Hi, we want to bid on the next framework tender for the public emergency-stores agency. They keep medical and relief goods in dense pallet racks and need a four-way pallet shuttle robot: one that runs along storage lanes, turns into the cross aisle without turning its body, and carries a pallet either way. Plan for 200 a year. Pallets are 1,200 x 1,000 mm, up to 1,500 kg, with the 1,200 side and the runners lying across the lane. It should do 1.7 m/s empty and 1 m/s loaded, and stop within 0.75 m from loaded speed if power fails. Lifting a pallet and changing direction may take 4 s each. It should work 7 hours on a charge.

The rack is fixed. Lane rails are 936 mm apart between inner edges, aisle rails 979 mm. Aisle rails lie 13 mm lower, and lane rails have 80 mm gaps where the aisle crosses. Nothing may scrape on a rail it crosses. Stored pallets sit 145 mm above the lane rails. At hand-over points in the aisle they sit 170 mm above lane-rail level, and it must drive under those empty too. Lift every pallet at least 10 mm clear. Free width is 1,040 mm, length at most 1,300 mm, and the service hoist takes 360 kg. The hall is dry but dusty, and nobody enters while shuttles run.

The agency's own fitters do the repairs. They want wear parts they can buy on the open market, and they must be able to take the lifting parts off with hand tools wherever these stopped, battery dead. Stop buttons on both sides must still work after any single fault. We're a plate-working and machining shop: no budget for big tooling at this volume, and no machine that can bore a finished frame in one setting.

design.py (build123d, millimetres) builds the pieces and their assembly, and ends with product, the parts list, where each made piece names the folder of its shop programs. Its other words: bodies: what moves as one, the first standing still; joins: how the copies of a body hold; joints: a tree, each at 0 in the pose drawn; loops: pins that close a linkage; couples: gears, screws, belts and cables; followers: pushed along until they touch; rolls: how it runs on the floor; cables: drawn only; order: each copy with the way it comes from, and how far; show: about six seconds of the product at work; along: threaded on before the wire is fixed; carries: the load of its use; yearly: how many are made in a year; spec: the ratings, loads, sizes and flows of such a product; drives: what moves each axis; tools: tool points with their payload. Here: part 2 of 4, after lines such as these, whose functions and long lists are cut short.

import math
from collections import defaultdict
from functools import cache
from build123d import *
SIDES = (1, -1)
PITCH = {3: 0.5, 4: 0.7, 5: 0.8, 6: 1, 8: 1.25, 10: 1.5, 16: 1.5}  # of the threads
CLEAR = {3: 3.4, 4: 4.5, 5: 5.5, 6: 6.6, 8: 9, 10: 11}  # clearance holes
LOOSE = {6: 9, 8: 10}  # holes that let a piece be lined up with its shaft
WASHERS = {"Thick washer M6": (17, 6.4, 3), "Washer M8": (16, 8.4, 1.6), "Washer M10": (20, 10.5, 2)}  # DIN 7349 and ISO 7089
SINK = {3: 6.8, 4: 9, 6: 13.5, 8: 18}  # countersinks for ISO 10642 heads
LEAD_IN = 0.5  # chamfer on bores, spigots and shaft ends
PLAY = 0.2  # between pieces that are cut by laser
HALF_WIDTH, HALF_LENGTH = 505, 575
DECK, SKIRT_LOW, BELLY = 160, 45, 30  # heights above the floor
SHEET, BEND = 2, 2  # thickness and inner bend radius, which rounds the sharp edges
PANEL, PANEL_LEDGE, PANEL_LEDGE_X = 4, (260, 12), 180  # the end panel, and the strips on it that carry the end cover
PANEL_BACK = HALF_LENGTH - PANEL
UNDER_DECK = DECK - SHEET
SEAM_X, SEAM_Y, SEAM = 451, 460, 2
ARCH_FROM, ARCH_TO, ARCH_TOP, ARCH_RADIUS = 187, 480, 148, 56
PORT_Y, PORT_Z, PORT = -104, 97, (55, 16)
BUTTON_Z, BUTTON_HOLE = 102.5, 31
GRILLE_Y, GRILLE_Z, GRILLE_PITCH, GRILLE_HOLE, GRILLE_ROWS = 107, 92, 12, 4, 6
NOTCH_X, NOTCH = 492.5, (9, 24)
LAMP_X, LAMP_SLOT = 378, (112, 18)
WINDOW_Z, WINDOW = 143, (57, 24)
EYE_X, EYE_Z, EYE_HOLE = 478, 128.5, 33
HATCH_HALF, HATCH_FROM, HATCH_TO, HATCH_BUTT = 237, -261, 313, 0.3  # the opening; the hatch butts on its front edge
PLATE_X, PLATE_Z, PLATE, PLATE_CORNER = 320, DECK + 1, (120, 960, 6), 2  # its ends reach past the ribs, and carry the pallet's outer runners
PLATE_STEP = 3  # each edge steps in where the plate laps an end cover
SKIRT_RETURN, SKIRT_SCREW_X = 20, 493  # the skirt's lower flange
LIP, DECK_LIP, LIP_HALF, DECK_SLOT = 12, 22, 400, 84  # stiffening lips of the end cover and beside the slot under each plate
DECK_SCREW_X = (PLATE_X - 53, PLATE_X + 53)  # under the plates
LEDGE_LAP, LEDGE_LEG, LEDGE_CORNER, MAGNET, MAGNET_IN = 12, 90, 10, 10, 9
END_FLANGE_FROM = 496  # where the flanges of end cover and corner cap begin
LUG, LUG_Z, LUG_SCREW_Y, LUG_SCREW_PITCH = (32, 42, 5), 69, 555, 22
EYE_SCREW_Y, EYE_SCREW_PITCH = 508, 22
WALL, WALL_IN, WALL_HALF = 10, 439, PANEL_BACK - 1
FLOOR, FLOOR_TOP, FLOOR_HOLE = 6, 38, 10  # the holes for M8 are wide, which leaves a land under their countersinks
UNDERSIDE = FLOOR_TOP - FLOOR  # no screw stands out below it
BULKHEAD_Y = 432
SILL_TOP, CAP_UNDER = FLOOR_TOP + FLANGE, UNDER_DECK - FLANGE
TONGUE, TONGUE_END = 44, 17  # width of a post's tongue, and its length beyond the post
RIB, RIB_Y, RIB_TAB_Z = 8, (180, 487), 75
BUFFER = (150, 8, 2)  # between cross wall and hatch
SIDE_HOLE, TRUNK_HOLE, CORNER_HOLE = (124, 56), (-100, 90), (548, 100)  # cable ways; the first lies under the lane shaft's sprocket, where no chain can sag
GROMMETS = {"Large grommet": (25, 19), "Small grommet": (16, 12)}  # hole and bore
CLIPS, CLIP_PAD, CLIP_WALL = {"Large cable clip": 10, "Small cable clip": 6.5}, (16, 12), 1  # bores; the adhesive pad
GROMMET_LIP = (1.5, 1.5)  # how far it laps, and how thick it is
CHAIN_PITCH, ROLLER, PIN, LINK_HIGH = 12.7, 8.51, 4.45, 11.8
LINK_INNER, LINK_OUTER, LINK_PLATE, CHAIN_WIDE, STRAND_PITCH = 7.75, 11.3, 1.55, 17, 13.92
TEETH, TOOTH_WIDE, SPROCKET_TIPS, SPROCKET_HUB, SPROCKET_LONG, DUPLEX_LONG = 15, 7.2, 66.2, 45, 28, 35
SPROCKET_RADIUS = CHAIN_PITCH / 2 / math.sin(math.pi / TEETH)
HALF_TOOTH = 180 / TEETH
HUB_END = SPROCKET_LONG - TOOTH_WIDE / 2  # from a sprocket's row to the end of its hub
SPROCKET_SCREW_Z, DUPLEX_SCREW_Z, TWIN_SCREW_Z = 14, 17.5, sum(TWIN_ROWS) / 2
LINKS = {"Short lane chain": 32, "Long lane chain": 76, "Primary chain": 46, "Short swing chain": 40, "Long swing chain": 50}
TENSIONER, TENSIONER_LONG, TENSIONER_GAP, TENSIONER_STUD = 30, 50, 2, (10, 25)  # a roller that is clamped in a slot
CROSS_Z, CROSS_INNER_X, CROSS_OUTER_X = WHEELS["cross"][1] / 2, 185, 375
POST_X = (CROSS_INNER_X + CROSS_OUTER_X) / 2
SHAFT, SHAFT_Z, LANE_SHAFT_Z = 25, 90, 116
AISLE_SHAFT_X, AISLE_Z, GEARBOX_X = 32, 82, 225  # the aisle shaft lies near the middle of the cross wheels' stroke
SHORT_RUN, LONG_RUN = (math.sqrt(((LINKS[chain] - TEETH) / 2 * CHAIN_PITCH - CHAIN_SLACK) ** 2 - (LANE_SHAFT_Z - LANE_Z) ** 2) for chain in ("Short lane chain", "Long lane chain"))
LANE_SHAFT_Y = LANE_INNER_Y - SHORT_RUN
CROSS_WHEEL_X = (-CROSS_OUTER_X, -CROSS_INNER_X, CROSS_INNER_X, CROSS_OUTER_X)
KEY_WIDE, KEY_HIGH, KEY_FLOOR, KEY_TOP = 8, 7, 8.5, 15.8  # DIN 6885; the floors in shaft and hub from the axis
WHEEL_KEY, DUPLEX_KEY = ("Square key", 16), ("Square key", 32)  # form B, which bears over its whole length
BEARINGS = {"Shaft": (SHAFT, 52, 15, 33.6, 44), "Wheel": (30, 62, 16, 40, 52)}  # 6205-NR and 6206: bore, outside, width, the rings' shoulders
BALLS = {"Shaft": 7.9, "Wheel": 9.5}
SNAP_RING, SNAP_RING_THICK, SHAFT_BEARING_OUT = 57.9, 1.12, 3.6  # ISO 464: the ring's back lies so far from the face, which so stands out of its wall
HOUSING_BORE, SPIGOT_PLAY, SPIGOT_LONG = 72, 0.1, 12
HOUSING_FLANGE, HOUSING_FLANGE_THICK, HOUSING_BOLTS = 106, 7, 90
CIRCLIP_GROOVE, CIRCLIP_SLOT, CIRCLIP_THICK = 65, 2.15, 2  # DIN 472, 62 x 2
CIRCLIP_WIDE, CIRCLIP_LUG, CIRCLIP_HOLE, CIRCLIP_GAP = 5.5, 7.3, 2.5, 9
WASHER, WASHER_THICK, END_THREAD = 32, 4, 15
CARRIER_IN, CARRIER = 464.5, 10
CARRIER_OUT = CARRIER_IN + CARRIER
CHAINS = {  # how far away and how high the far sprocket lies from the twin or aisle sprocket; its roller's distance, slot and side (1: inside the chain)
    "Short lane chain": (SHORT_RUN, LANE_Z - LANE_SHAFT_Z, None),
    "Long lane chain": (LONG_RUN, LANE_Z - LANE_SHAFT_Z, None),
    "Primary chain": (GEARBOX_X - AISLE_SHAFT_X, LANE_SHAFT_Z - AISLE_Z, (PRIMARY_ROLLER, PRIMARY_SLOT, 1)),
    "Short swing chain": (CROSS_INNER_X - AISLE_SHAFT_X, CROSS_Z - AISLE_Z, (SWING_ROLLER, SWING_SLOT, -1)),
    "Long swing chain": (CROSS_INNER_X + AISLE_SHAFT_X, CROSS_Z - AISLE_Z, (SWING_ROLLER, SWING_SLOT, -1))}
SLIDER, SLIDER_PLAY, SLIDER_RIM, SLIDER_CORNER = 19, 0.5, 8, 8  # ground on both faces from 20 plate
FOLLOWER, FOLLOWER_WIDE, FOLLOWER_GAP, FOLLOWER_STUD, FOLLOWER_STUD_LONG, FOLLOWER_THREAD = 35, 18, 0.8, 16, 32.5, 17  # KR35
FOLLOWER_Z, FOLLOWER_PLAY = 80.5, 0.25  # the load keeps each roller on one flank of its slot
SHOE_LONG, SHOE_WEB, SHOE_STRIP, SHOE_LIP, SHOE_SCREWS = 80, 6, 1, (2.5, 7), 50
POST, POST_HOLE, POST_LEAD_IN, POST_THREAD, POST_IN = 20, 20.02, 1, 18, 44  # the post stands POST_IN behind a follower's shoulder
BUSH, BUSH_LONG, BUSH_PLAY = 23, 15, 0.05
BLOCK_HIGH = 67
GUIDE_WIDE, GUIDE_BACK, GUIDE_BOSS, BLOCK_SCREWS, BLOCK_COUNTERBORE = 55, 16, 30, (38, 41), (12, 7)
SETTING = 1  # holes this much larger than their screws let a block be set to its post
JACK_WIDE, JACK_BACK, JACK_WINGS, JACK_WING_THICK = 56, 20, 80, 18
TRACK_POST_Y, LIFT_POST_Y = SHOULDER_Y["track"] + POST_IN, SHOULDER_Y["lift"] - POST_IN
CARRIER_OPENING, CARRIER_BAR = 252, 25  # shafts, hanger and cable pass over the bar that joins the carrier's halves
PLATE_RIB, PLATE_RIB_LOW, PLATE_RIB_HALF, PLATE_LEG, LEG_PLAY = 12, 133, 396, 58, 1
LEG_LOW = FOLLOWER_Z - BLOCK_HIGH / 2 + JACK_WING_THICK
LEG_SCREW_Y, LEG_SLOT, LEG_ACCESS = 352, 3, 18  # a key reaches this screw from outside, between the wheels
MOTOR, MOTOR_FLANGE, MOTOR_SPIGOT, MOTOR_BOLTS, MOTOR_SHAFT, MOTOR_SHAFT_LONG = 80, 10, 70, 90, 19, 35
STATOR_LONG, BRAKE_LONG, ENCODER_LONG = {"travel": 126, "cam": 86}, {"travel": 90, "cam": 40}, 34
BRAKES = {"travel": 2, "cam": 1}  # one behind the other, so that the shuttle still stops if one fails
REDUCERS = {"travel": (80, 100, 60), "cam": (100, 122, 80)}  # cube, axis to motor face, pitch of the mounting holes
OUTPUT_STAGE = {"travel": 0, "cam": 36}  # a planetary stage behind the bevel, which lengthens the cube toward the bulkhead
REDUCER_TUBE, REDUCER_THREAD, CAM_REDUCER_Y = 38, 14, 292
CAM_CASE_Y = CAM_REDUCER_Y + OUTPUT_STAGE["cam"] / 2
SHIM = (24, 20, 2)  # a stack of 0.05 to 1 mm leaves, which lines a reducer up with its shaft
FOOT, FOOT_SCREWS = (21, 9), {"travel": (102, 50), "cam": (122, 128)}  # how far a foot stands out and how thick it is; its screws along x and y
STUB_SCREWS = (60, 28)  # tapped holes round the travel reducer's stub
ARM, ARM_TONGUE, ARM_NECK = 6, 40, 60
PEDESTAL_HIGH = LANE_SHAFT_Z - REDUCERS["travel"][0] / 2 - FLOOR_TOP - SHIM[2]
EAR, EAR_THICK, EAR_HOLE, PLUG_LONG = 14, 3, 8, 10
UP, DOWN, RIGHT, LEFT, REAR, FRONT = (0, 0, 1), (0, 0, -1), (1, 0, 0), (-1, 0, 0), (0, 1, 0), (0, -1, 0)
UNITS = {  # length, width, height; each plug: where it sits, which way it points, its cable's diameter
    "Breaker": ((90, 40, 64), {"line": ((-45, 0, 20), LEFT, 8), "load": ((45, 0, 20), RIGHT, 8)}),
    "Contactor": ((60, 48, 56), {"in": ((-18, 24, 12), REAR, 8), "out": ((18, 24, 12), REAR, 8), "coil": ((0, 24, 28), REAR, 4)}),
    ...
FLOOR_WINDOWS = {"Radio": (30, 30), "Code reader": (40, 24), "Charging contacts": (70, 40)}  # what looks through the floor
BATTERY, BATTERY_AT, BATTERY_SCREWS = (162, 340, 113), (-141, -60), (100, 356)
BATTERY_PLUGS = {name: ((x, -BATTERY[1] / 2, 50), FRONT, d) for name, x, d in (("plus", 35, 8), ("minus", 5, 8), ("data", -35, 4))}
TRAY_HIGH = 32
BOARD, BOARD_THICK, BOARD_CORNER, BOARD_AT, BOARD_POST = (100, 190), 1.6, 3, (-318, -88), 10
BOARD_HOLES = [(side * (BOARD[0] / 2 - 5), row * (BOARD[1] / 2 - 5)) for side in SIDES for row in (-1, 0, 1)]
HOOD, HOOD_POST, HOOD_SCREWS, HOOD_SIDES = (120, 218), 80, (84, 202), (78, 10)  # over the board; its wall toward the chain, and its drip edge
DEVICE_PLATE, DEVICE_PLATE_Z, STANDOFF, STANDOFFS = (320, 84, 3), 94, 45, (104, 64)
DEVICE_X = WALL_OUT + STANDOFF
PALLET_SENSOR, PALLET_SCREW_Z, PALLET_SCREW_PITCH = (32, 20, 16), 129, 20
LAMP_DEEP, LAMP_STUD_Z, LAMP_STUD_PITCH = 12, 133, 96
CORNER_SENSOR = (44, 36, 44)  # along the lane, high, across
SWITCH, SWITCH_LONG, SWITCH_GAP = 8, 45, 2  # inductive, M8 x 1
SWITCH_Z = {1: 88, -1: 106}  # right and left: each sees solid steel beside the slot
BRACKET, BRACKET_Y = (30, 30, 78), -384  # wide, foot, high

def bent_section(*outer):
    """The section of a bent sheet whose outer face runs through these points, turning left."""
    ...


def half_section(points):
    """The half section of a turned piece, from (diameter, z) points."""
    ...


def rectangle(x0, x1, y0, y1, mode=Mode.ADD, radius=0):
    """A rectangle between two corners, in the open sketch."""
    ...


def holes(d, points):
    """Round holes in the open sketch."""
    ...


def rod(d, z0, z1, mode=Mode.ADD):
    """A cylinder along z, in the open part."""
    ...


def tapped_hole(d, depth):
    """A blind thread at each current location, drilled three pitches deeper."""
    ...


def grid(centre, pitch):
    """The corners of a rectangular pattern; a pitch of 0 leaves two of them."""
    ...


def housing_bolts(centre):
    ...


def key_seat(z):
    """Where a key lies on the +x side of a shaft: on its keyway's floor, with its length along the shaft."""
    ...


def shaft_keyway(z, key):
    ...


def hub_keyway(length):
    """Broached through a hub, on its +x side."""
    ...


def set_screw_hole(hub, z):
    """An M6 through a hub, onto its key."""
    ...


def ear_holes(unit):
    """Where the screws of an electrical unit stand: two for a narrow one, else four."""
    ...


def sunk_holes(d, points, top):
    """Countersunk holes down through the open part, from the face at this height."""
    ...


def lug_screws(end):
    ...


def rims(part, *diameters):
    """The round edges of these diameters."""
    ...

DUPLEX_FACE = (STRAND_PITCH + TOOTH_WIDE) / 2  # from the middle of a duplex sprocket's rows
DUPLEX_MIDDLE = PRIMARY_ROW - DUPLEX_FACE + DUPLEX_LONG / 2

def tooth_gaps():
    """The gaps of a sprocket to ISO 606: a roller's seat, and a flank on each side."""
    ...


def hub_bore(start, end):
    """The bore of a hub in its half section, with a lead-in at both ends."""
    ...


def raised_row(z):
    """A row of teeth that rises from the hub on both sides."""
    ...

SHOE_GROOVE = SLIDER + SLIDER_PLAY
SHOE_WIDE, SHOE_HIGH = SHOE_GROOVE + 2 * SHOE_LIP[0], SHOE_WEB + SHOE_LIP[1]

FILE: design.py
@cache
def make_slider_shoe():
    with BuildPart() as shoe:
        Box(SHOE_LONG, SHOE_WIDE, SHOE_HIGH, align=(Align.CENTER, Align.CENTER, Align.MIN))
        with Locations((0, 0, SHOE_HIGH)):
            Box(SHOE_LONG, SHOE_GROOVE, 2 * SHOE_LIP[1], mode=Mode.SUBTRACT)
        chamfer([edge for edge in shoe.edges().filter_by(Axis.X).group_by(Axis.Z)[-1] if abs(edge.center().Y) < SHOE_GROOVE / 2 + 0.1], LEAD_IN)
        with GridLocations(SHOE_SCREWS, 0, 2, 1):
            Hole(4 / 2)
    return shoe.part


@cache
def make_shoe_strip():
    with BuildPart() as strip:
        Box(SHOE_LONG, SLIDER, SHOE_STRIP, align=(Align.CENTER, Align.CENTER, Align.MIN))
    return strip.part


POST_LONG = UNDER_DECK - FLOOR_TOP


@cache
def make_guide_post():
    with BuildPart() as post:
        rod(POST, 0, POST_LONG)  # ground h6 as sold
        chamfer(rims(post, POST), POST_LEAD_IN)
        with Locations(Plane((0, 0, 0), z_dir=DOWN)):
            tapped_hole(8, POST_THREAD)
    return post.part


def post_bore():
    """The bushes' bore through a block, and the follower's hole into that bore: reamed for the stud's plain shank, and tapped beyond it."""
    rod(BUSH, -BLOCK_HIGH / 2, BLOCK_HIGH / 2, Mode.SUBTRACT)
    with Locations(Plane((0, 0, 0), z_dir=FRONT)):
        rod(FOLLOWER_STUD, 0, POST_IN, Mode.SUBTRACT)


GUIDE_FACE = CARRIER_OUT - TRACK_POST_Y


@cache
def make_guide_block():
    with BuildPart() as block:
        with BuildSketch():
            rectangle(-GUIDE_WIDE / 2, GUIDE_WIDE / 2, GUIDE_FACE, GUIDE_BACK)
        extrude(amount=BLOCK_HIGH / 2, both=True)
        with Locations(Plane((0, 0, 0), z_dir=FRONT)):
            rod(GUIDE_BOSS, -GUIDE_FACE, POST_IN)  # passes through the carrier, so that the follower clamps nothing but this block
        post_bore()
        chamfer(rims(block, BUSH), LEAD_IN)
        with Locations(*[Plane((x, GUIDE_BACK, z), z_dir=REAR) for x, z in grid((0, 0), BLOCK_SCREWS)]):
            CounterBoreHole((6 + SETTING) / 2, BLOCK_COUNTERBORE[0] / 2, BLOCK_COUNTERBORE[1])
    return block.part


@cache
def make_jack_block():
    """The plate's legs stand on its wings. The outer one is screwed flat to its flank, which keeps it from turning on its post."""
    with BuildPart() as block:
        with BuildSketch(Plane.XY.offset(-BLOCK_HIGH / 2)):
            rectangle(-JACK_WIDE / 2, JACK_WIDE / 2, -POST_IN, JACK_BACK)
        extrude(amount=BLOCK_HIGH)
        with BuildSketch(Plane.XY.offset(-BLOCK_HIGH / 2)):
            rectangle(-JACK_WINGS / 2, JACK_WINGS / 2, -POST_IN, JACK_BACK)
        extrude(amount=JACK_WING_THICK)
        post_bore()
        chamfer(rims(block, BUSH), LEAD_IN)
        with Locations(Plane((0, LIFT_POST_Y - LEG_SCREW_Y, 0), z_dir=RIGHT)):
            rod(8, -JACK_WIDE / 2, JACK_WIDE / 2, Mode.SUBTRACT)  # tapped on both flanks, so that one piece serves all four corners
    return block.part


def block_screws():
    return [hole for side in SIDES for hole in grid((side * POST_X, FOLLOWER_Z), BLOCK_SCREWS)]


@cache
def make_carrier_plate():
    half, low, top = CROSS_OUTER_X + HOUSING_FLANGE / 2, CROSS_Z - HOUSING_FLANGE / 2, CROSS_Z + HOUSING_FLANGE / 2
    with BuildPart() as carrier:
        with BuildSketch():
            rectangle(-half, half, low, top, radius=20)
            rectangle(-CARRIER_OPENING / 2, CARRIER_OPENING / 2, low + CARRIER_BAR, DECK, Mode.SUBTRACT, 5)
            for x in (-POST_X, POST_X):
                rectangle(x - TONGUE / 2 - 3, x + TONGUE / 2 + 3, 0, SILL_TOP + 2, Mode.SUBTRACT, 3)  # over the sill's tongue
            holes(HOUSING_BORE, [(x, CROSS_Z) for x in CROSS_WHEEL_X])
            holes(6, [hole for x in CROSS_WHEEL_X for hole in housing_bolts((x, CROSS_Z))] + block_screws())
            with Locations((-POST_X, FOLLOWER_Z), (POST_X, FOLLOWER_Z)):
                SlotCenterToCenter(SETTING, GUIDE_BOSS + PLAY, mode=Mode.SUBTRACT)  # the guide block's boss bears on its flank
        extrude(amount=CARRIER)
        chamfer(rims(carrier, HOUSING_BORE), LEAD_IN)
    return carrier.part


@cache
def make_lifting_plate():
    with BuildPart() as plate:
        with BuildSketch():
            RectangleRounded(PLATE[0], 2 * (SEAM_Y - SEAM), PLATE_CORNER)
            RectangleRounded(PLATE[0] - 2 * PLATE_STEP, PLATE[1], PLATE_CORNER)
        extrude(amount=PLATE[2])
    return plate.part


@cache
def make_plate_rib():
    with BuildPart() as rib:
        with BuildSketch() as outline:
            rectangle(-PLATE_RIB_HALF, PLATE_RIB_HALF, PLATE_RIB_LOW, PLATE_Z)
            for end in SIDES:
                rectangle(end * (PLATE_RIB_HALF - PLATE_LEG), end * PLATE_RIB_HALF, LEG_LOW, PLATE_Z)
            fillet([corner for corner in outline.vertices() if abs(corner.Y - PLATE_RIB_LOW) < 0.1 and abs(corner.X) < LEG_SCREW_Y], 8)
            with Locations((-LEG_SCREW_Y, FOLLOWER_Z), (LEG_SCREW_Y, FOLLOWER_Z)):
                SlotCenterToCenter(LEG_SLOT, CLEAR[8], mode=Mode.SUBTRACT)
        extrude(amount=PLATE_RIB)
    return rib.part


@cache
def make_torque_arm():
    cube, _, pitch = REDUCERS["cam"]
    shoulder, tip = BULKHEAD_Y - WALL / 2 - CAM_CASE_Y - 1, BULKHEAD_Y + WALL / 2 - CAM_CASE_Y
    with BuildPart() as arm:
        with BuildSketch() as outline:
            Polygon((-cube / 2, -cube / 2), (cube / 2, -cube / 2), (cube / 2, cube / 2), (ARM_NECK / 2, shoulder), (-ARM_NECK / 2, shoulder), (-cube / 2, cube / 2), align=None)
            fillet(outline.vertices(), 5)
            rectangle((PLAY - ARM_TONGUE) / 2, (ARM_TONGUE - PLAY) / 2, shoulder, tip)  # goes into the bulkhead
            holes(LOOSE[8], grid((0, 0), (pitch, pitch)))
        extrude(amount=ARM)
    return arm.part


@cache
def make_gearbox_pedestal():
    cube, _, pitch = REDUCERS["travel"]
    with BuildPart() as pedestal:
        with BuildSketch():
            Rectangle(cube + 2 * FOOT[0], cube)
            holes(LOOSE[6], grid((0, 0), FOOT_SCREWS["travel"]))
        extrude(amount=FOOT[1])
        with BuildSketch():
            Rectangle(cube, cube)
        extrude(amount=PEDESTAL_HIGH)
        with Locations(*[Plane((x, y, 0), z_dir=DOWN) for x, y in grid((0, 0), (pitch, pitch))]):
            CounterSinkHole(CLEAR[8] / 2, SINK[8] / 2, counter_sink_angle=90)
    return pedestal.part


# ---------------------------------------------------------------- Covers

def across(y):
    """A sketch plane across the lane: x to the right, z up, and its normal toward -y."""
    return Plane.XZ.offset(-y)


@cache
def make_side_skirt():
    """Drawn at the +x side, about the middle of its outer face."""
    side = Plane.YZ
    with BuildPart() as skirt:
        section = bent_section((-SKIRT_RETURN, SKIRT_LOW), (0, SKIRT_LOW), (0, DECK), (SEAM_X + SEAM / 2 - HALF_WIDTH, DECK))
        extrude(across(0) * section, amount=HALF_LENGTH, both=True)
        with BuildSketch(side):
            for end in SIDES:
                rectangle(end * ARCH_FROM, end * ARCH_TO, -ARCH_TOP, ARCH_TOP, radius=ARCH_RADIUS)
                rectangle(end * (HALF_LENGTH - SHEET - 0.5), end * HALF_LENGTH, 0, SKIRT_LOW + SHEET + BEND)  # the corner cap sits here
            with Locations((PORT_Y, PORT_Z)):
                RectangleRounded(*PORT, 4)
            with Locations((0, BUTTON_Z)):
                Circle(BUTTON_HOLE / 2)
            with Locations((GRILLE_Y, GRILLE_Z)):
                with GridLocations(GRILLE_PITCH, GRILLE_PITCH, GRILLE_ROWS, GRILLE_ROWS):
                    Circle(GRILLE_HOLE / 2)
        extrude(amount=-SKIRT_RETURN, mode=Mode.SUBTRACT)
        with BuildSketch(Plane.XY.offset(DECK)):
            with Locations((NOTCH_X - HALF_WIDTH, 0)):
                RectangleRounded(*NOTCH, 1.5)
        extrude(amount=-SHEET, mode=Mode.SUBTRACT)
        with Locations(*[(SKIRT_SCREW_X - HALF_WIDTH, end * y, SKIRT_LOW) for y in RIB_Y for end in SIDES]):
            Hole(CLEAR[4] / 2, SHEET)
    return skirt.part


def flange_holes():
    """End cover and corner cap share their screws; y is counted from the end face."""
    with BuildSketch() as pattern:
        with Locations((-HALF_LENGTH, 0)):
            for d, points in ((CLEAR[5], lug_screws(1)), (CLEAR[4], grid((EYE_SCREW_Y, EYE_Z), (0, EYE_SCREW_PITCH))), (GROMMETS["Small grommet"][0] + 2 * GROMMET_LIP[0] + 2, [CORNER_HOLE])):
                with Locations(*points):
                    Circle(d / 2)
    return Plane.YZ * pattern.sketch


@cache
def make_end_cover():
    """Drawn at the rear end, whose outer face is y = 0."""
    start = SEAM_Y + SEAM / 2 - HALF_LENGTH
    with BuildPart() as cover:
        section = bent_section((SEAM_X, BELLY), (SEAM_X, DECK), (-SEAM_X, DECK), (-SEAM_X, BELLY))
        extrude(across(-PANEL) * section, amount=-PANEL - start, dir=FRONT)
        with BuildSketch(Plane.YZ):
            rectangle(start, END_FLANGE_FROM - HALF_LENGTH, BELLY, DECK - LIP)  # clears wheel and rib
        extrude(amount=SEAM_X, both=True, mode=Mode.SUBTRACT)
        extrude(flange_holes(), amount=SEAM_X, both=True, mode=Mode.SUBTRACT)
    return cover.part


@cache
def make_right_corner_cap():
    """Drawn at the rear right corner, about its inner edge."""
    wide, top = HALF_WIDTH - SHEET - PLAY - SEAM_X, UNDER_DECK - PLAY
    with BuildPart() as cap:
        section = bent_section((wide, 0), (0, 0), (0, END_FLANGE_FROM - HALF_LENGTH))
        extrude(Plane.XY.offset(SKIRT_LOW) * section, amount=top - SKIRT_LOW, dir=UP)
        fillet(cap.edges().filter_by(Axis.Y).group_by(Axis.X)[-1], 2)
        with Locations(across(0) * Pos(EYE_X - SEAM_X, EYE_Z)):
            Hole(EYE_HOLE / 2, SHEET)
        extrude(flange_holes(), amount=SHEET, both=True, mode=Mode.SUBTRACT)
    return cap.part


@cache
def make_left_corner_cap():
    with BuildPart() as cap:
        add(make_right_corner_cap())
        mirror(about=Plane.YZ, mode=Mode.REPLACE)
    return cap.part


@cache
def make_end_panel():
    with BuildPart() as panel:
        with BuildSketch():
            rectangle(PLAY - SEAM_X, SEAM_X - PLAY, BELLY, DECK)
            with Locations((-LAMP_X, DECK), (LAMP_X, DECK)):
                RectangleRounded(LAMP_SLOT[0], 2 * LAMP_SLOT[1], 2, mode=Mode.SUBTRACT)
            with Locations((0, WINDOW_Z)):
                SlotOverall(*WINDOW, mode=Mode.SUBTRACT)
        extrude(amount=PANEL)
    return panel.part


@cache
def make_panel_ledge():
    with BuildPart() as ledge:
        with BuildSketch():
            Rectangle(*PANEL_LEDGE)
        extrude(amount=PANEL)
    return ledge.part


LUG_Y = PANEL_BACK - LUG[0] / 2


@cache
def make_panel_lug():
    with BuildPart() as lug:
        with BuildSketch():
            Rectangle(*LUG[:2])
            holes(5, grid((LUG_SCREW_Y - LUG_Y, 0), (0, LUG_SCREW_PITCH)))
        extrude(amount=LUG[2])
    return lug.part


DECK_HALF = SEAM_Y - SEAM / 2
STRIP_SCREWS, DECK_SCREWS = grid((DECK_SCREW_X[1] - PLATE_X, 0), (0, 2 * BULKHEAD_Y)), grid((0, 0), (2 * DECK_SCREW_X[0], 2 * BULKHEAD_Y))


@cache
def make_deck_strip():
    """Drawn at the +x side, about the middle of its lifting plate."""
    lip, edge = DECK_SLOT / 2, SEAM_X - SEAM / 2 - PLATE_X
    with BuildPart() as strip:
        extrude(across(0) * bent_section((edge, DECK), (lip, DECK), (lip, DECK - DECK_LIP)), amount=LIP_HALF, both=True)
        with BuildSketch(Plane.XY.offset(UNDER_DECK)):
            rectangle(lip + BEND + SHEET, edge, -DECK_HALF, DECK_HALF)
        extrude(amount=SHEET)
        sunk_holes(3, STRIP_SCREWS, DECK)
    return strip.part


@cache
def make_centre_deck():
    lip = PLATE_X - DECK_SLOT / 2
    with BuildPart() as deck:
        extrude(across(0) * bent_section((lip, DECK - DECK_LIP), (lip, DECK), (-lip, DECK), (-lip, DECK - DECK_LIP)), amount=LIP_HALF, both=True)
        with BuildSketch(Plane.XY.offset(UNDER_DECK)):
            Rectangle(2 * (lip - BEND - SHEET), 2 * DECK_HALF)
        extrude(amount=SHEET)
        sunk_holes(3, DECK_SCREWS, DECK)
        with BuildSketch(Plane.XY.offset(UNDER_DECK)):
            rectangle(-HATCH_HALF, HATCH_HALF, HATCH_FROM, HATCH_TO, radius=2)
        extrude(amount=SHEET, mode=Mode.SUBTRACT)
    return deck.part


@cache
def make_hatch():
    with BuildPart() as hatch:
        with BuildSketch():
            rectangle(SEAM - HATCH_HALF, HATCH_HALF - SEAM, HATCH_FROM + HATCH_BUTT, HATCH_TO - SEAM, radius=2)
        extrude(amount=SHEET)
    return hatch.part


LEDGE_MAGNETS = grid((0, MAGNET_IN), (2 * (HATCH_HALF - MAGNET_IN), 0))


@cache
def make_hatch_ledge():
    with BuildPart() as ledge:
        with BuildSketch():
            rectangle(-HATCH_HALF - LEDGE_LAP, HATCH_HALF + LEDGE_LAP, -LEDGE_LAP, LEDGE_LEG, radius=3)
            rectangle(LEDGE_LAP - HATCH_HALF, HATCH_HALF - LEDGE_LAP, LEDGE_LAP, 2 * LEDGE_LEG, Mode.SUBTRACT, LEDGE_CORNER)
            holes(MAGNET + PLAY, LEDGE_MAGNETS)
        extrude(amount=SHEET)
    return ledge.part


# ---------------------------------------------------------------- Carriers of the electrics

def device_threads():
    """M3 holes in the device plate, as (y, z)."""
    units = (("Side sensor", PORT_Y, PORT_Z), ("Sounder", GRILLE_Y, GRILLE_Z))
    return [(y + a, z + b) for unit, y, z in units for a, b in ear_holes(unit)] + grid((0, PALLET_SCREW_Z), (PALLET_SCREW_PITCH, 0))


@cache
def make_device_plate():
    with BuildPart() as plate:
        with BuildSketch():
            with Locations((0, DEVICE_PLATE_Z)):
                RectangleRounded(*DEVICE_PLATE[:2], 4)
            with Locations((PORT_Y, PORT_Z)):
                RectangleRounded(PORT[0] - 6, PORT[1] - 4, 3, mode=Mode.SUBTRACT)
            holes(22.2, [(0, BUTTON_Z)])  # for a 22 mm push button
            holes(64, [(GRILLE_Y, GRILLE_Z)])
            holes(CLEAR[4], grid((0, DEVICE_PLATE_Z), STANDOFFS))
            holes(3, device_threads())
        extrude(amount=DEVICE_PLATE[2])
    return plate.part


@cache
def make_battery_tray():
    half = BATTERY[0] / 2 + SHEET + BEND
    with BuildPart() as tray:
        extrude(across(0) * bent_section((-half, TRAY_HIGH), (-half, 0), (half, 0), (half, TRAY_HIGH)), amount=BATTERY_SCREWS[1] / 2 + 9, both=True)
        with GridLocations(*BATTERY_SCREWS, 2, 2):
            Hole(CLEAR[5] / 2, SHEET)
    return tray.part


@cache
def make_switch_bracket():
    wide, foot, high = BRACKET
    with BuildPart() as bracket:
        extrude(Plane.YZ * bent_section((0, high), (0, 0), (foot, 0)), amount=wide / 2, both=True)
        with Locations(*grid((0, foot - 10), (wide - 14, 0))):
            Hole(CLEAR[4] / 2, SHEET)
        with Locations(*[across(0) * Pos(0, z - FLOOR_TOP) for z in SWITCH_Z.values()]):  # one piece serves both sides
            Hole((SWITCH + 0.4) / 2, SHEET)
    return bracket.part


@cache
def make_board_hood():
    """It keeps what falls through the deck's slot, and what the lane chain throws, off the board."""
    half, (wall, edge) = HOOD[0] / 2, HOOD_SIDES
    with BuildPart() as hood:
        extrude(across(0) * bent_section((half, SHEET - edge), (half, SHEET), (-half, SHEET), (-half, SHEET - wall)), amount=HOOD[1] / 2, both=True)
        with GridLocations(*HOOD_SCREWS, 2, 2):
            Hole(CLEAR[4] / 2)
    return hood.part


@cache
def make_interface_board():
    with BuildPart() as board:
        with BuildSketch():
            RectangleRounded(*BOARD, BOARD_CORNER)
            holes(3.2, BOARD_HOLES)
        extrude(amount=BOARD_THICK)
    return board.part


# ---------------------------------------------------------------- Bought: fasteners and machine parts

HEADS = {  # diameter, height, key
    "Cap screw": {3: (5.5, 3, 2.5), 4: (7, 4, 3), 5: (8.5, 5, 4), 6: (10, 6, 5), 8: (13, 8, 6)},
    "Button screw": {4: (7.6, 2.2, 2.5), 8: (14, 4.4, 5)},
    "Countersunk screw": {3: (6.72, 1.86, 2), 4: (8.96, 2.48, 2.5), 6: (13.44, 3.72, 4), 8: (17.92, 4.96, 5)},
    "Set screw": {6: (6, 0, 3)}}


@cache
def make_screw(kind, d, length):
    head, high, key = HEADS[kind][d]
    shank = [(0, -length), (d - PITCH[d], -length), (d, PITCH[d] / 2 - length)]
    if kind == "Countersunk screw":
        top, outline = 0, [(d, -high), (head, 0)]
    elif kind == "Set screw":
        top, outline = 0, [(d, 0)]
    elif kind == "Button screw":
        top, outline = high, [(d, 0), (head, 0), (head, 0.15 * high), (0.8 * head, 0.65 * high), (0.45 * head, high)]
    else:
        top, outline = high, [(d, 0), (head, 0), (head, 0.9 * high), (head - 0.2 * high, high)]
    with BuildPart() as part:
        revolve(half_section(shank + outline + [(0, top)]), Axis.Z)
        with BuildSketch(Plane.XY.offset(top)):
            RegularPolygon(key / 2, 6, major_radius=False)
        extrude(amount=-0.45 * d, mode=Mode.SUBTRACT)
    return part.part


@cache
def make_nut(d, flats, high):
    with BuildPart() as nut:
        with BuildSketch():
            RegularPolygon(flats / 2, 6, major_radius=False)
            Circle(d / 2, mode=Mode.SUBTRACT)
        extrude(amount=high)
    return nut.part


@cache
def make_standoff(d, flats, length, stud):
    with BuildPart() as standoff:
        rod(1.18 * flats, 0, length)
        chamfer(standoff.edges().filter_by(GeomType.CIRCLE), 0.08 * flats)
        with BuildSketch():
            RegularPolygon(flats / 2, 6, major_radius=False, rotation=30)
        extrude(amount=length, mode=Mode.INTERSECT)
        rod(d, length - 2 * d, length, Mode.SUBTRACT)
        rod(d - 1.3 * PITCH[d], -1.5 * PITCH[d], 0)  # undercut
        rod(d, -stud, -1.5 * PITCH[d])
        chamfer(standoff.edges().group_by(Axis.Z)[0], 0.6 * PITCH[d])
    return standoff.part


@cache
def make_weld_stud():
    with BuildPart() as stud:
        rod(5.5, 0, 1)
        rod(4, 1, 12)
    return stud.part


@cache
def make_ring(outside, bore, length):
    """A bush, a washer or a magnet."""
    with BuildPart() as ring:
        rod(outside, 0, length)
        if bore:
            rod(bore, 0, length, Mode.SUBTRACT)
    return ring.part


def ball_track(kind, ball, mode):
    """The room that the balls sweep; they run in the inner ring's groove."""
    bore, outside, wide, *_ = BEARINGS[kind]
    with Locations((0, 0, wide / 2)):
        Torus((bore + outside) / 4, ball / 2, mode=mode)


@cache
def make_inner_ring(kind):
    bore, _, wide, shoulder, _ = BEARINGS[kind]
    with BuildPart() as ring:
        rod(shoulder, 0, wide)
        rod(bore, 0, wide, Mode.SUBTRACT)
        chamfer(rims(ring, bore), 0.6)
        ball_track(kind, BALLS[kind] + 0.1, Mode.SUBTRACT)
    return ring.part


@cache
def make_outer_ring(kind):
    """With its balls and seals, which stand back from both faces."""
    _, outside, wide, inner, shoulder = BEARINGS[kind]
    with BuildPart() as ring:
        rod(outside, 0, wide)
        chamfer(rims(ring, outside), 0.6)
        if kind == "Shaft":
            rod(SNAP_RING, wide - SHAFT_BEARING_OUT, wide - SHAFT_BEARING_OUT + SNAP_RING_THICK)
        rod(inner + 0.1, 0, wide, Mode.SUBTRACT)
        rod(shoulder, 0, 0.5, Mode.SUBTRACT)
        rod(shoulder, wide - 0.5, wide, Mode.SUBTRACT)
        ball_track(kind, BALLS[kind], Mode.ADD)
    return ring.part


@cache
def make_circlip():
    outer = CIRCLIP_GROOVE / 2  # it presses on the groove's floor
    reach, apart = outer - CIRCLIP_LUG + CIRCLIP_HOLE, CIRCLIP_GAP / 2 + CIRCLIP_HOLE
    turn = math.asin(apart / reach)
    with BuildPart() as ring:
        with BuildSketch() as flat:
            Circle(outer + CIRCLIP_WIDE)
            holes(2 * (outer - 0.8 * CIRCLIP_WIDE), [(0, -0.2 * CIRCLIP_WIDE)])  # off centre: the ring thins toward its lugs
            with Locations(Rot(0, 0, math.degrees(turn)) * Pos(-CIRCLIP_GAP / 4, -outer)):
                Rectangle(2 * CIRCLIP_HOLE + CIRCLIP_GAP / 2, 2 * CIRCLIP_LUG)
            mirror(about=Plane.YZ)
            Circle(outer, mode=Mode.INTERSECT)
            Rectangle(CIRCLIP_GAP, 2 * outer, align=(Align.CENTER, Align.MAX), mode=Mode.SUBTRACT)
            fillet(flat.vertices(), 0.2 * CIRCLIP_WIDE)
            holes(CIRCLIP_HOLE, [(side * apart, -reach * math.cos(turn)) for side in SIDES])  # for the pliers
        extrude(amount=CIRCLIP_THICK)
    return ring.part


@cache
def make_key(kind, length):
    with BuildPart() as key:
        with BuildSketch():
            if kind == "Square key":
                Rectangle(length, KEY_WIDE)
            else:
                SlotOverall(length, KEY_WIDE)
        extrude(amount=KEY_HIGH)
    return key.part


@cache
def make_shim():
    """It is pushed over its screw from +x."""
    with BuildPart() as shim:
        with BuildSketch():
            RectangleRounded(*SHIM[:2], 2)
            SlotCenterPoint((-SHIM[0] / 2, 0), (0, 0), CLEAR[8], mode=Mode.SUBTRACT)
        extrude(amount=SHIM[2])
    return shim.part


@cache
def make_grommet(name):
    (hole, bore), (lap, thick) = GROMMETS[name], GROMMET_LIP
    with BuildPart() as grommet:
        rod(hole + 2 * lap, -thick, 0)
        rod(hole, 0, WALL)
        rod(hole + 2 * lap, WALL, WALL + thick)
        rod(bore, -thick, WALL + thick, Mode.SUBTRACT)
    return grommet.part


@cache
def make_cable_clip(name):
    """The cable runs along x, and is pushed in through the gap on top."""
    bore = CLIPS[name]
    with BuildPart() as clip:
        with BuildSketch(Plane.YZ):
            with Locations((0, CLIP_WALL + bore / 2)):
                Circle(bore / 2 + CLIP_WALL)
                rectangle(-bore / 3, bore / 3, -bore / 2 - CLIP_WALL, 0)
                Circle(bore / 2, mode=Mode.SUBTRACT)
                Rectangle(0.4 * bore, bore, align=(Align.CENTER, Align.MIN), mode=Mode.SUBTRACT)
        extrude(amount=2.5, both=True)
        with BuildSketch():
            RectangleRounded(*CLIP_PAD, 2)
        extrude(amount=0.8 * CLIP_WALL)
    return clip.part


@cache
def make_hatch_buffer():
    with BuildPart() as strip:
        Box(*BUFFER, align=(Align.CENTER, Align.CENTER, Align.MIN))
    return strip.part


@cache
def make_cam_follower():
    with BuildPart() as follower:
        rod(FOLLOWER_STUD, -FOLLOWER_STUD_LONG, 0)
        rod(FOLLOWER - 8, 0, FOLLOWER_WIDE + 2 * FOLLOWER_GAP)
        rod(FOLLOWER, FOLLOWER_GAP, FOLLOWER_GAP + FOLLOWER_WIDE)
        with BuildSketch(Plane.XY.offset(FOLLOWER_WIDE + 2 * FOLLOWER_GAP)):
            RegularPolygon(4, 6, major_radius=False)
        extrude(amount=-6, mode=Mode.SUBTRACT)
    return follower.part


@cache
def make_tensioner_roller():
    (stud, stud_long), end = TENSIONER_STUD, TENSIONER_GAP + TENSIONER_LONG
    with BuildPart() as roller:
        rod(stud, -stud_long, 0)
        rod(2 * stud, 0, TENSIONER_GAP)
        rod(TENSIONER, TENSIONER_GAP, end)
        with BuildSketch(Plane.XY.offset(end)):
            RegularPolygon(3, 6, major_radius=False)
        extrude(amount=-5, mode=Mode.SUBTRACT)
    return roller.part


@cache
def make_sprocket():
    row = raised_row(0)[1:]
    with BuildPart() as sprocket:
        revolve(half_section([*row, (SPROCKET_HUB, HUB_END), *hub_bore(row[0][1], HUB_END)]), Axis.Z)
        extrude(tooth_gaps(), amount=TOOTH_WIDE, both=True, mode=Mode.SUBTRACT)
        hub_keyway(SPROCKET_LONG)
        set_screw_hole(SPROCKET_HUB, SPROCKET_SCREW_Z)
    return sprocket.part


@cache
def make_duplex_sprocket():
    rows, end = raised_row(-STRAND_PITCH / 2)[1:] + raised_row(STRAND_PITCH / 2), DUPLEX_LONG - DUPLEX_FACE
    with BuildPart() as sprocket:
        revolve(half_section([*rows, (SPROCKET_HUB, end), *hub_bore(-DUPLEX_FACE, end)]), Axis.Z)
        extrude(tooth_gaps(), amount=STRAND_PITCH, both=True, mode=Mode.SUBTRACT)
        hub_keyway(DUPLEX_LONG)
        set_screw_hole(SPROCKET_HUB, DUPLEX_SCREW_Z)
    return sprocket.part


@cache
def chain_link(inner, strands):
    plates = (LINK_INNER / 2, LINK_OUTER / 2) if inner else (LINK_OUTER / 2 + 0.05, LINK_OUTER / 2 + 0.05 + LINK_PLATE)
    with BuildPart() as link:
        for z in ((k - (strands - 1) / 2) * STRAND_PITCH for k in range(strands)):
            with BuildSketch(Plane.XY.offset(z + plates[0]), Plane.XY.offset(z - plates[1])):
                SlotCenterToCenter(CHAIN_PITCH, LINK_HIGH)
            extrude(amount=plates[1] - plates[0])
            with Locations(*[(side * CHAIN_PITCH / 2, 0, z) for side in SIDES]):
                if inner:
                    Cylinder(ROLLER / 2, LINK_INNER)
                    Cylinder(PIN / 2 + 0.05, CHAIN_WIDE, mode=Mode.SUBTRACT)
                else:
                    Cylinder(PIN / 2, CHAIN_WIDE)
    return link.part.solids()


def chain_course(name, roller_z):
    """Clockwise from the top of the near sprocket, with the far one toward +x. Each stretch is a straight or an arc:
    its pitches, its first point, and its last point or its centre and turn."""
    run, rise, roller = CHAINS[name]
    wheels = [(Vector(0, 0), SPROCKET_RADIUS), (Vector(run, rise), SPROCKET_RADIUS)]
    if roller:
        wheels.append((Vector(roller[0], roller_z - AISLE_Z), roller[2] * math.hypot(TENSIONER + LINK_HIGH, CHAIN_PITCH) / 2))
    pairs = list(zip(wheels, wheels[1:] + wheels[:1]))
    lefts = [(b - a).normalized().rotate(Axis.Z, 90 - math.degrees(math.asin((r - s) / (b - a).length))) for (a, r), (b, s) in pairs]
    course = []
    for ((a, r), (b, s)), left, after in zip(pairs, lefts, lefts[1:] + lefts[:1]):
        turn = math.degrees(math.atan2(left.cross(after).Z, left.dot(after)))
        turn -= 360 * (s == SPROCKET_RADIUS and turn > 0)
        start, end = a + left * r, b + left * s
        course += [((end - start).length / CHAIN_PITCH, start, end, None), (-turn / math.degrees(2 * math.asin(CHAIN_PITCH / 2 / s)), end, b, turn)]
    return course


@cache
def roller_height(name):
    """The roller is moved along its slot until the chain is taut."""
    _, slot, side = CHAINS[name][2]
    slack, tight = slot[::-side]
    while abs(tight - slack) > 0.01:
        middle = (slack + tight) / 2
        slack, tight = (middle, tight) if sum(pitches for pitches, *_ in chain_course(name, middle)) < LINKS[name] else (slack, middle)
    return round(slack, 1)


@cache
def chain_pins(name):
    """The near sprocket has its keyway, and so a tooth gap, on top. What slack there is lies in the play of the joints."""
    course = chain_course(name, CHAINS[name][2] and roller_height(name))
    total, first = sum(pitches for pitches, *_ in course), course[0][1]
    start, pins = math.degrees(math.atan2(-first.X, first.Y)) / (2 * HALF_TOOTH), []
    for k in range(LINKS[name]):
        along = (start + k * total / LINKS[name]) % total
        for pitches, point, other, turn in course:
            if 0 <= along < pitches:
                pins.append(point + (other - point) * (along / pitches) if turn is None else other + (point - other).rotate(Axis.Z, turn * along / pitches))
            along -= pitches
    return pins


@cache
def make_chain(name):
    pins, strands = chain_pins(name), 2 if name == "Primary chain" else 1
    places = [Location((a + b) / 2, (0, 0, math.degrees(math.atan2(b.Y - a.Y, b.X - a.X)))) for a, b in zip(pins, pins[1:] + pins[:1])]
    return Part(Compound([solid.moved(place) for k, place in enumerate(places) for solid in chain_link(k % 2 == 0, strands)]).wrapped)


# ---------------------------------------------------------------- Bought: motors and reducers

def plugs(table):
    """Mated plugs on the open part: a coupling nut, and the grip that the cable leaves by."""
    for at, way, d in table.values():
        with Locations(Plane(at, z_dir=way)):
            rod(d + 5, 0, PLUG_LONG / 2)
            rod(d + 2.5, PLUG_LONG / 2, PLUG_LONG)

def motor_plugs(kind):
    stator, brake = STATOR_LONG[kind], BRAKE_LONG[kind]
    places = (("motor", stator - 20, 8), ("brake", stator + brake / 2, 4), ("encoder", stator + brake + ENCODER_LONG / 2, 5))
    return {name: ((MOTOR / 2, 0, -back), RIGHT, d) for name, back, d in places}


def motor_section():
    """Its corners are cut away, so that a key reaches the flange's screws."""
    with BuildSketch() as section:
        Rectangle(MOTOR, MOTOR)
        chamfer(section.vertices(), MOTOR - (MOTOR_BOLTS / 2 - 6) * math.sqrt(2))
    return section.sketch


MOTOR_SCREWS = grid((0, 0), (MOTOR_BOLTS * math.sqrt(0.5),) * 2)


def brake_discs(kind):
    """The middle of each brake's disc."""
    return [-STATOR_LONG[kind] - 8 - k * BRAKE_LONG[kind] / BRAKES[kind] for k in range(BRAKES[kind])]


@cache
def make_stator(kind):
    long = STATOR_LONG[kind]
    with BuildPart() as stator:
        with BuildSketch():
            RectangleRounded(MOTOR, MOTOR, 6)
            holes(CLEAR[6], MOTOR_SCREWS)
        extrude(amount=-MOTOR_FLANGE)
        extrude(motor_section(), amount=long, dir=DOWN)
        rod(MOTOR_SPIGOT, 0, 3)
        rod(MOTOR_SHAFT + 0.1, -long, 3, Mode.SUBTRACT)
        rod(44, 10 - long, -14, Mode.SUBTRACT)
        plugs({"motor": motor_plugs(kind)["motor"]})
    return stator.part


@cache
def make_rotor(kind):
    long = STATOR_LONG[kind]
    with BuildPart() as rotor:
        rod(MOTOR_SHAFT, -long - BRAKE_LONG[kind] - 10, MOTOR_SHAFT_LONG)
        rod(43, 10.1 - long, -14.1)  # magnets
        for z in brake_discs(kind):
            rod(56, z - 2, z + 2)
        rod(40, -long - BRAKE_LONG[kind] - 12, -long - BRAKE_LONG[kind] - 10)  # code disc
        with Locations((MOTOR_SHAFT / 2, 0, MOTOR_SHAFT_LONG - 14)):
            Box(5, 6, 25)  # key
    return rotor.part


@cache
def make_brake(kind):
    long = STATOR_LONG[kind]
    with BuildPart() as brake:
        extrude(Plane.XY.offset(-long) * motor_section(), amount=BRAKE_LONG[kind], dir=DOWN)
        rod(MOTOR_SHAFT + 2, -long - BRAKE_LONG[kind], -long, Mode.SUBTRACT)
        for z in brake_discs(kind):
            rod(58, z - 2.2, z + 2.2, Mode.SUBTRACT)
        plugs({"brake": motor_plugs(kind)["brake"]})
    return brake.part


@cache
def make_encoder(kind):
    face = -STATOR_LONG[kind] - BRAKE_LONG[kind]
    with BuildPart() as encoder:
        extrude(Plane.XY.offset(face) * motor_section(), amount=ENCODER_LONG, dir=DOWN)
        chamfer(encoder.edges().group_by(Axis.Z)[0], 3)
        rod(64, face - ENCODER_LONG + 8, face, Mode.SUBTRACT)
        plugs({"encoder": motor_plugs(kind)["encoder"]})
    return encoder.part


INPUT_SLEEVE, INPUT_NECK, INPUT_SHAFT, BEVEL_FROM = 36, 28, 16, REDUCER_TUBE / 2 + 1
STUB_END = DUPLEX_MIDDLE + DUPLEX_LONG / 2 - LANE_SHAFT_Y
TO_MOTOR, TO_STUB = Plane(z_dir=FRONT, x_dir=UP, origin=(0, 0, 0)), Plane(z_dir=REAR, x_dir=UP, origin=(0, 0, 0))
ALONG_OUTPUT = Plane(z_dir=RIGHT, x_dir=UP, origin=(0, 0, 0))


def mounting_holes(kind):
    """Tapped holes: in the underside of the travel reducer, and for the torque arm in the top of a cam reducer."""
    cube, _, pitch = REDUCERS[kind]
    return [(x, y, cube / 2 if kind == "cam" else -cube / 2) for x, y in grid((-OUTPUT_STAGE[kind] / 2, 0), (pitch, pitch))]


@cache
def make_reducer_case(kind):
    """The hollow output lies along x, the motor toward -y."""
    (cube, face, pitch), stage = REDUCERS[kind], OUTPUT_STAGE[kind]
    with BuildPart() as case:
        with Locations((-stage / 2, 0, 0)):
            Box(cube + stage, cube, cube)
        chamfer(case.edges(), 3)
        if kind == "cam":
            with BuildSketch(Plane((-stage / 2, 0, -cube / 2), x_dir=REAR, z_dir=UP)):
                RectangleRounded(cube + 2 * FOOT[0], FOOT_SCREWS[kind][1] + FOOT[0], 3)
                holes(LOOSE[6], grid((0, 0), FOOT_SCREWS[kind]))
            extrude(amount=FOOT[1])
        with BuildSketch(TO_MOTOR.offset(face)):
            RectangleRounded(MOTOR, MOTOR, 6)
            holes(6, MOTOR_SCREWS)
        extrude(amount=-12)
        with Locations(TO_MOTOR):
            rod(MOTOR_SPIGOT, cube / 2, face - 12)  # planetary stages
            rod(MOTOR_SPIGOT + 0.04, face - 4, face, Mode.SUBTRACT)
            rod(INPUT_NECK + 0.1, face - 12, face, Mode.SUBTRACT)
            rod(INPUT_SLEEVE + 0.1, face - 40.1, face - 11.9, Mode.SUBTRACT)  # its bearing
            rod(INPUT_SHAFT + 0.1, 0, face, Mode.SUBTRACT)
        with Locations(ALONG_OUTPUT):
            rod(cube - 16, 6 - pitch / 2 - stage, pitch / 2 - 6, Mode.SUBTRACT)
            rod(REDUCER_TUBE + 0.1, -cube / 2 - stage, cube / 2, Mode.SUBTRACT)
        if kind == "travel":
            with Locations(TO_STUB):
                rod(SHAFT + 0.1, 0, cube / 2, Mode.SUBTRACT)
            with Locations(*[Plane((x, cube / 2, z), z_dir=REAR) for x, z in grid((0, 0), STUB_SCREWS)]):
                Hole(8 / 2, REDUCER_THREAD + 2)
        with Locations(*mounting_holes(kind)):
            Cylinder(8 / 2, 2 * (REDUCER_THREAD + 2), mode=Mode.SUBTRACT)
    return case.part


def bevel(shaft):
    return [(0, BEVEL_FROM), (19, BEVEL_FROM), (27, BEVEL_FROM + 7), (27, BEVEL_FROM + 8), (shaft, BEVEL_FROM + 8)]


@cache
def make_reducer_input(kind):
    """Along its own z, toward the motor."""
    face = REDUCERS[kind][1]
    sleeve = [(INPUT_SHAFT, face - 40), (INPUT_SLEEVE, face - 40), (INPUT_SLEEVE, face - 12), (INPUT_NECK, face - 12), (INPUT_NECK, face - 5), (MOTOR_SHAFT, face - 5), (MOTOR_SHAFT, face - 36), (0, face - 36)]
    with BuildPart() as shaft:
        revolve(half_section(bevel(INPUT_SHAFT) + sleeve), Axis.Z)
        with Locations((0, 0, face - 20)):
            Box(MOTOR_SHAFT / 2 + 2.8, 6, 32, align=(Align.MIN, Align.CENTER, Align.CENTER), mode=Mode.SUBTRACT)
    return shaft.part


@cache
def make_reducer_output(kind):
    (cube, _, pitch), stage = REDUCERS[kind], OUTPUT_STAGE[kind]
    with BuildPart() as tube:
        rod(REDUCER_TUBE, -cube / 2 - stage - 1, cube / 2 + 1)
        rod(cube - 20, 14, pitch / 2 - 6.1)  # crown wheel
        rod(cube - 20 if stage else REDUCER_TUBE + 1.5, 6.1 - pitch / 2 - stage, -18)  # planet carrier, or a collar
        rod(SHAFT, -2 * cube, cube, Mode.SUBTRACT)
        chamfer(rims(tube, SHAFT), 1)
        hub_keyway(2 * cube)
    return tube.part


@cache
def make_reducer_stub():
    with BuildPart() as stub:
        revolve(half_section(bevel(SHAFT) + [(SHAFT, STUB_END - LEAD_IN), (SHAFT - 2 * LEAD_IN, STUB_END), (0, STUB_END)]), Axis.Z)
        extrude(shaft_keyway(DUPLEX_MIDDLE - LANE_SHAFT_Y, DUPLEX_KEY), amount=SHAFT, mode=Mode.SUBTRACT)
    return stub.part


# ---------------------------------------------------------------- Bought: electrics

ON_STUDS = ("Junction box", "Obstacle sensor")


def ear_seats(points, d, stud=False):
    """Screw holes through the ears; on a weld stud they clear its flange too."""
    with Locations(*points):
        rod(CLEAR[d], 0, EAR_THICK, Mode.SUBTRACT)
        if stud:
            rod(6, 0, 1.2, Mode.SUBTRACT)


@cache
def make_unit(name):
    """An electrical unit that stands on z = 0, with an ear at each end."""
    (length, width, high), table = UNITS[name]
    with BuildPart() as unit:
        with BuildSketch():
            RectangleRounded(length + 2 * EAR, width, 3)
        extrude(amount=EAR_THICK)
        with BuildSketch():
            RectangleRounded(length, width, 2)
        extrude(amount=high)
        if name in ("Servo drive", "Converter"):
            with Locations((0, width / 4, high)):
                with GridLocations(8, 0, int(length / 8) - 1, 1):
                    Box(4, width / 2 - 8, 10, mode=Mode.SUBTRACT)  # cooling fins
        if name == "Controller":
            with Locations((0, 0, high)):
                with GridLocations(length / 4, 0, 3, 1):
                    Box(1.5, width, 6, mode=Mode.SUBTRACT)  # between its modules
        if name == "Breaker":
            with Locations((0, 0, high)):
                Box(45, width, 12)
                Box(9, width - 8, 32, rotation=(0, 25, 0))  # lever
        noses = {**FLOOR_WINDOWS, "Obstacle sensor": (WINDOW[0] - 2, WINDOW[1] - 2), "Side sensor": (PORT[0] - 7, PORT[1] - 5), "Sounder": (62, 62)}
        if name in noses:
            long, wide = noses[name]
            with BuildSketch():
                RectangleRounded(long, wide, 0.49 * wide if name in ("Obstacle sensor", "Sounder") else 4.5)
            extrude(amount={"Obstacle sensor": 1.5 - PANEL, "Sounder": -2, "Charging contacts": 1 - FLOOR}.get(name, -FLOOR))
        if name == "Charging contacts":
            with GridLocations(36, 0, 2, 1):
                Box(24, 30, 2 * FLOOR)  # copper pads, flush with the underside; the charger's brushes are sprung
        ear_seats(ear_holes(name), 3 if name in ("Side sensor", "Sounder") else 4, name in ON_STUDS)
        plugs(table)
    return unit.part


@cache
def make_battery():
    length, width, high = BATTERY
    with BuildPart() as battery:
        with BuildSketch():
            RectangleRounded(*[pitch + 14 for pitch in BATTERY_SCREWS], 4)
        extrude(amount=EAR_THICK)
        with BuildSketch():
            RectangleRounded(length, width, 4)
        extrude(amount=high)
        with Locations((0, 0, high)):
            with GridLocations(0, width - 100, 1, 2):
                Box(100, 30, 36, mode=Mode.SUBTRACT)  # sunk grips
        ear_seats(grid((0, 0), BATTERY_SCREWS), 5)
        plugs(BATTERY_PLUGS)
    return battery.part


LAMP_Z = DECK - LAMP_SLOT[1] / 2 - 1.5
LAMP_PLUG = ((0, 0, LAMP_DEEP), UP, 4)


@cache
def make_lamp():
    studs = grid((0, LAMP_STUD_Z - LAMP_Z), (LAMP_STUD_PITCH, 0))
    with BuildPart() as lamp:
        with BuildSketch():
            Rectangle(LAMP_SLOT[0], LAMP_SLOT[1] - 3)
        extrude(amount=LAMP_DEEP)
        with BuildSketch():
            with Locations(*[(x, y + 3) for x, y in studs]):
                RectangleRounded(12, 18, 3)
        extrude(amount=EAR_THICK)
        with BuildSketch():
            with Locations((0, -3)):
                Rectangle(LAMP_SLOT[0] - 6, 7)  # lens
        extrude(amount=0.5 - PANEL)
        ear_seats(studs, 4, True)
        plugs({"lead": LAMP_PLUG})
    return lamp.part


CORNER_PLUG = ((4, 0, SHEET + CORNER_SENSOR[0]), UP, 4)


@cache
def make_corner_sensor():
    """It looks toward -z; its foot lies toward -x."""
    long, high, wide = CORNER_SENSOR
    foot, screws = SEAM_X + SHEET - EYE_X, HALF_LENGTH - SHEET - EYE_SCREW_Y
    with BuildPart() as sensor:
        with BuildSketch(Plane.XY.offset(SHEET)):
            rectangle(foot, foot + wide, -high / 2, high / 2)
        extrude(amount=long)
        with BuildSketch(Plane.YZ.offset(foot)):
            rectangle(-high / 2, high / 2, SHEET, screws + 7)
            holes(CLEAR[4], grid((0, screws), (EYE_SCREW_PITCH, 0)))
        extrude(amount=EAR_THICK)
        rod(EYE_HOLE + 2, 0.2, SHEET)  # hood
        rod(EYE_HOLE - 2, 0, 9, Mode.SUBTRACT)
        rod(14, 6, 9)  # lens
        plugs({"lead": CORNER_PLUG})
    return sensor.part


PALLET_PLUG = ((PALLET_SENSOR[0] / 2, 18, 1), RIGHT, 4)


@cache
def make_pallet_sensor():
    """Its ear lies on the device plate's back, and it looks toward +y."""
    long, high, deep = PALLET_SENSOR
    top = UNDER_DECK - 1 - PALLET_SCREW_Z
    with BuildPart() as sensor:
        with BuildSketch():
            rectangle(-long / 2, long / 2, -6, top)
        extrude(amount=EAR_THICK)
        with Locations((0, top - high / 2, 1)):
            Box(long, high, deep)
        with Locations((0, top, DEVICE_X - NOTCH_X)):
            Box(NOTCH[1] - 2, 1, NOTCH[0] - 2)  # lens
        ear_seats(grid((0, 0), (PALLET_SCREW_PITCH, 0)), 3)
        plugs({"lead": PALLET_PLUG})
    return sensor.part


BUTTON, BUTTON_HEAD, BUTTON_HEAD_HIGH, BUTTON_TRAVEL = 22, 25, 2.2, 3  # a 22 mm panel push button
BUTTON_PLUG = ((0, -10, -24), FRONT, 4)


@cache
def make_stop_button_body():
    with BuildPart() as body:
        rod(BUTTON_HEAD, 0, BUTTON_HEAD_HIGH)
        chamfer(body.edges().sort_by(Axis.Z)[-1], 0.8)
        rod(BUTTON, -16, 0)
        rod(BUTTON - 1, -31, -16)
        rod(17.2, -0.4 - BUTTON_TRAVEL, BUTTON_HEAD_HIGH, Mode.SUBTRACT)
        with Locations((0, BUTTON_PLUG[0][1], BUTTON_PLUG[0][2])):
            Box(6, 0.8, 6)  # the lead's gland
    return body.part


@cache
def make_stop_button_cap():
    with BuildPart() as button:
        rod(17, -0.4, BUTTON_HEAD_HIGH + 0.3)
    return button.part


@cache
def make_inductive_switch():
    with BuildPart() as switch:
        rod(SWITCH, -32, 0)
        rod(SWITCH - 1.5, -SWITCH_LONG, -32)
    return switch.part


# ---------------------------------------------------------------- Where each copy stands, what it moves with, and when it goes in

AT, BODIES = defaultdict(list), defaultdict(list, frame=[])
JOINS, JOINTS, COUPLES, LOOPS, CAM_PAIRS, ORDER = [], [], [], [], [], []
PORTS = {}  # where each cable ends: point, direction, diameter


def frame(origin, z_dir, x_dir=UP):
    return Location(Plane(origin, x_dir=x_dir, z_dir=z_dir))


def listed(vector):
    return [round(value, 3) + 0.0 for value in vector]


def axis_of(place, way=UP):
    """A direction of a placed piece, in the product."""
    return (place * Pos(way)).position - place.position


def put(piece, place, body="frame"):
    AT[piece].append(Location(place) if isinstance(place, Plane) else place)
    BODIES[body].append(f"{piece}-{len(AT[piece])}")
    return BODIES[body][-1]


def step(copies, way=None, travel=150):
    copies = [copies] if isinstance(copies, str) else list(copies)
    return {"put": copies, "from": listed(way), "travel": travel} if way else {"put": copies}


def aside(name, steps, way=None, travel=150, path=None):
    """Pieces that are built on the bench, and then go in as one."""
    return [{"group": name, "steps": steps}, {"put": ["@" + name], "path": path} if path else step("@" + name, way, travel)]


def join(kind, *pairs):
    JOINS.extend([a, b, kind] for a, b in pairs)


def hinge(name, on, place, **more):
    JOINTS.append({"name": name, "type": "hinge", "on": on, "moves": name, "at": listed(place.position), "axis": listed(axis_of(place)), **more})


def slide(name, at, way, travel, play=0):
    JOINTS.append({"name": name, "type": "slide", "on": "frame", "moves": name, "at": listed(at), "axis": listed(way), "range": [-play, travel + play]})


def fasten(kind, d, length, places, body="frame", travel=10):
    """Every screw goes in with medium thread locker."""
    copies = [put(f"{kind} M{d}x{length}", place, body) for place in places]
    return step(copies, axis_of(places[0]), length + travel)


def fasten_on_washers(kind, d, length, places, body="frame", travel=10):
    """For the screws in slots and loose holes."""
    piece = next(name for name in WASHERS if name.endswith(f"M{d}"))
    washers = step([put(piece, place, body) for place in places], axis_of(places[0]), travel)
    return [washers, fasten(kind, d, length, [place * Pos(0, 0, WASHERS[piece][2]) for place in places], body, travel)]


def spread(place, points, z=0):
    return [place * Pos(x, y, z) for x, y in points]


def below(points, z=UNDERSIDE):
    """Places for screws that go in from underneath."""
    return [frame((x, y, z), DOWN, RIGHT) for x, y in points]


def ports(name, place, table):
    for plug, (at, way, d) in table.items():
        PORTS[f"{name} {plug}"] = ((place * Pos(Vector(at) + Vector(way) * PLUG_LONG)).position, axis_of(place, way), d)


def key(size, place, z, body):
    kind, length = size
    return step(put(f"{kind} {KEY_WIDE}x{KEY_HIGH}x{length}", place * Location(key_seat(z)), body), axis_of(place, RIGHT), 10)


def end_washer(place, body):
    """On the end of a shaft; place is the face that it bears on."""
    return [step(put("End washer", place, body), axis_of(place), 10), fasten("Countersunk screw", 6, 16, [place * Pos(0, 0, WASHER_THICK)], body)]


def set_screw(hub, z, body):
    """Through a hub onto its key."""
    return fasten("Set screw", 6, 6, [hub * frame((KEY_FLOOR + KEY_HIGH + 6, 0, z), RIGHT)], body)


def bearing(kind, place, shaft, turning, standing):
    rings = [put(f"{kind} bearing inner ring", place, turning), put(f"{kind} bearing outer ring", place, standing)]
    join("press" if kind == "Wheel" else "glue", (rings[0], shaft))
    return rings


def chain(name, near, toward, body="frame"):
    """near: the middle of its row on the near sprocket; toward: the level way to the far one."""
    return put(name, frame(near, Vector(toward).cross(Vector(UP)), toward), body)


def far_keyway(name, toward):
    """The far sprocket is turned until its teeth meet the chain, which leaves its keyway a little off upright."""
    pin = max(chain_pins(name), key=lambda pin: pin.X) - Vector(CHAINS[name][:2])
    lean = math.radians((math.degrees(math.atan2(pin.X, pin.Y)) + HALF_TOOTH) % (2 * HALF_TOOTH) - HALF_TOOTH)
    return Vector(toward) * math.sin(lean) + Vector(UP) * math.cos(lean)


def belt(follows, drive, sprockets, copy):
    COUPLES.append({"follows": follows, "drive": drive, "between": sprockets, "belt": copy})
    CLOSING.append({"put": [copy], "in_place": "wound"})  # every chain is laid on open, and closed with a connecting link


def tensioner(place, wall):
    """place lies on the wall, with z toward the chain."""
    out, back = axis_of(place), place * Pos(0, 0, -wall) * Rot(180, 0, 0)
    nut = put("Nut M10", back * Pos(0, 0, WASHERS["Washer M10"][2]))
    return [step(put("Tensioner roller", place), out, 30), step(put("Washer M10", back), -out, 18), step(nut, -out, 16)]


def shim(point, face, way):
    """It is pushed in from this way, once the shaft has found its line."""
    return step(put("Shim", frame(point, face, way)), way, 25)


def end_name(end):
    return "rear" if end > 0 else "front"


def side_name(side):
    return "right" if side > 0 else "left"


def turned(sign):
    """The left side and the front end are the right and rear ones, turned half round."""
    return Rot(0, 0, 0 if sign > 0 else 180)


CLOSING, WALLS, SILLS, BULKHEADS, CAPS, SLIDERS, FOLLOWERS, SPROCKETS, ROLLING, DRIVEN = [], {}, {}, {}, {}, {}, {}, {}, [], {}
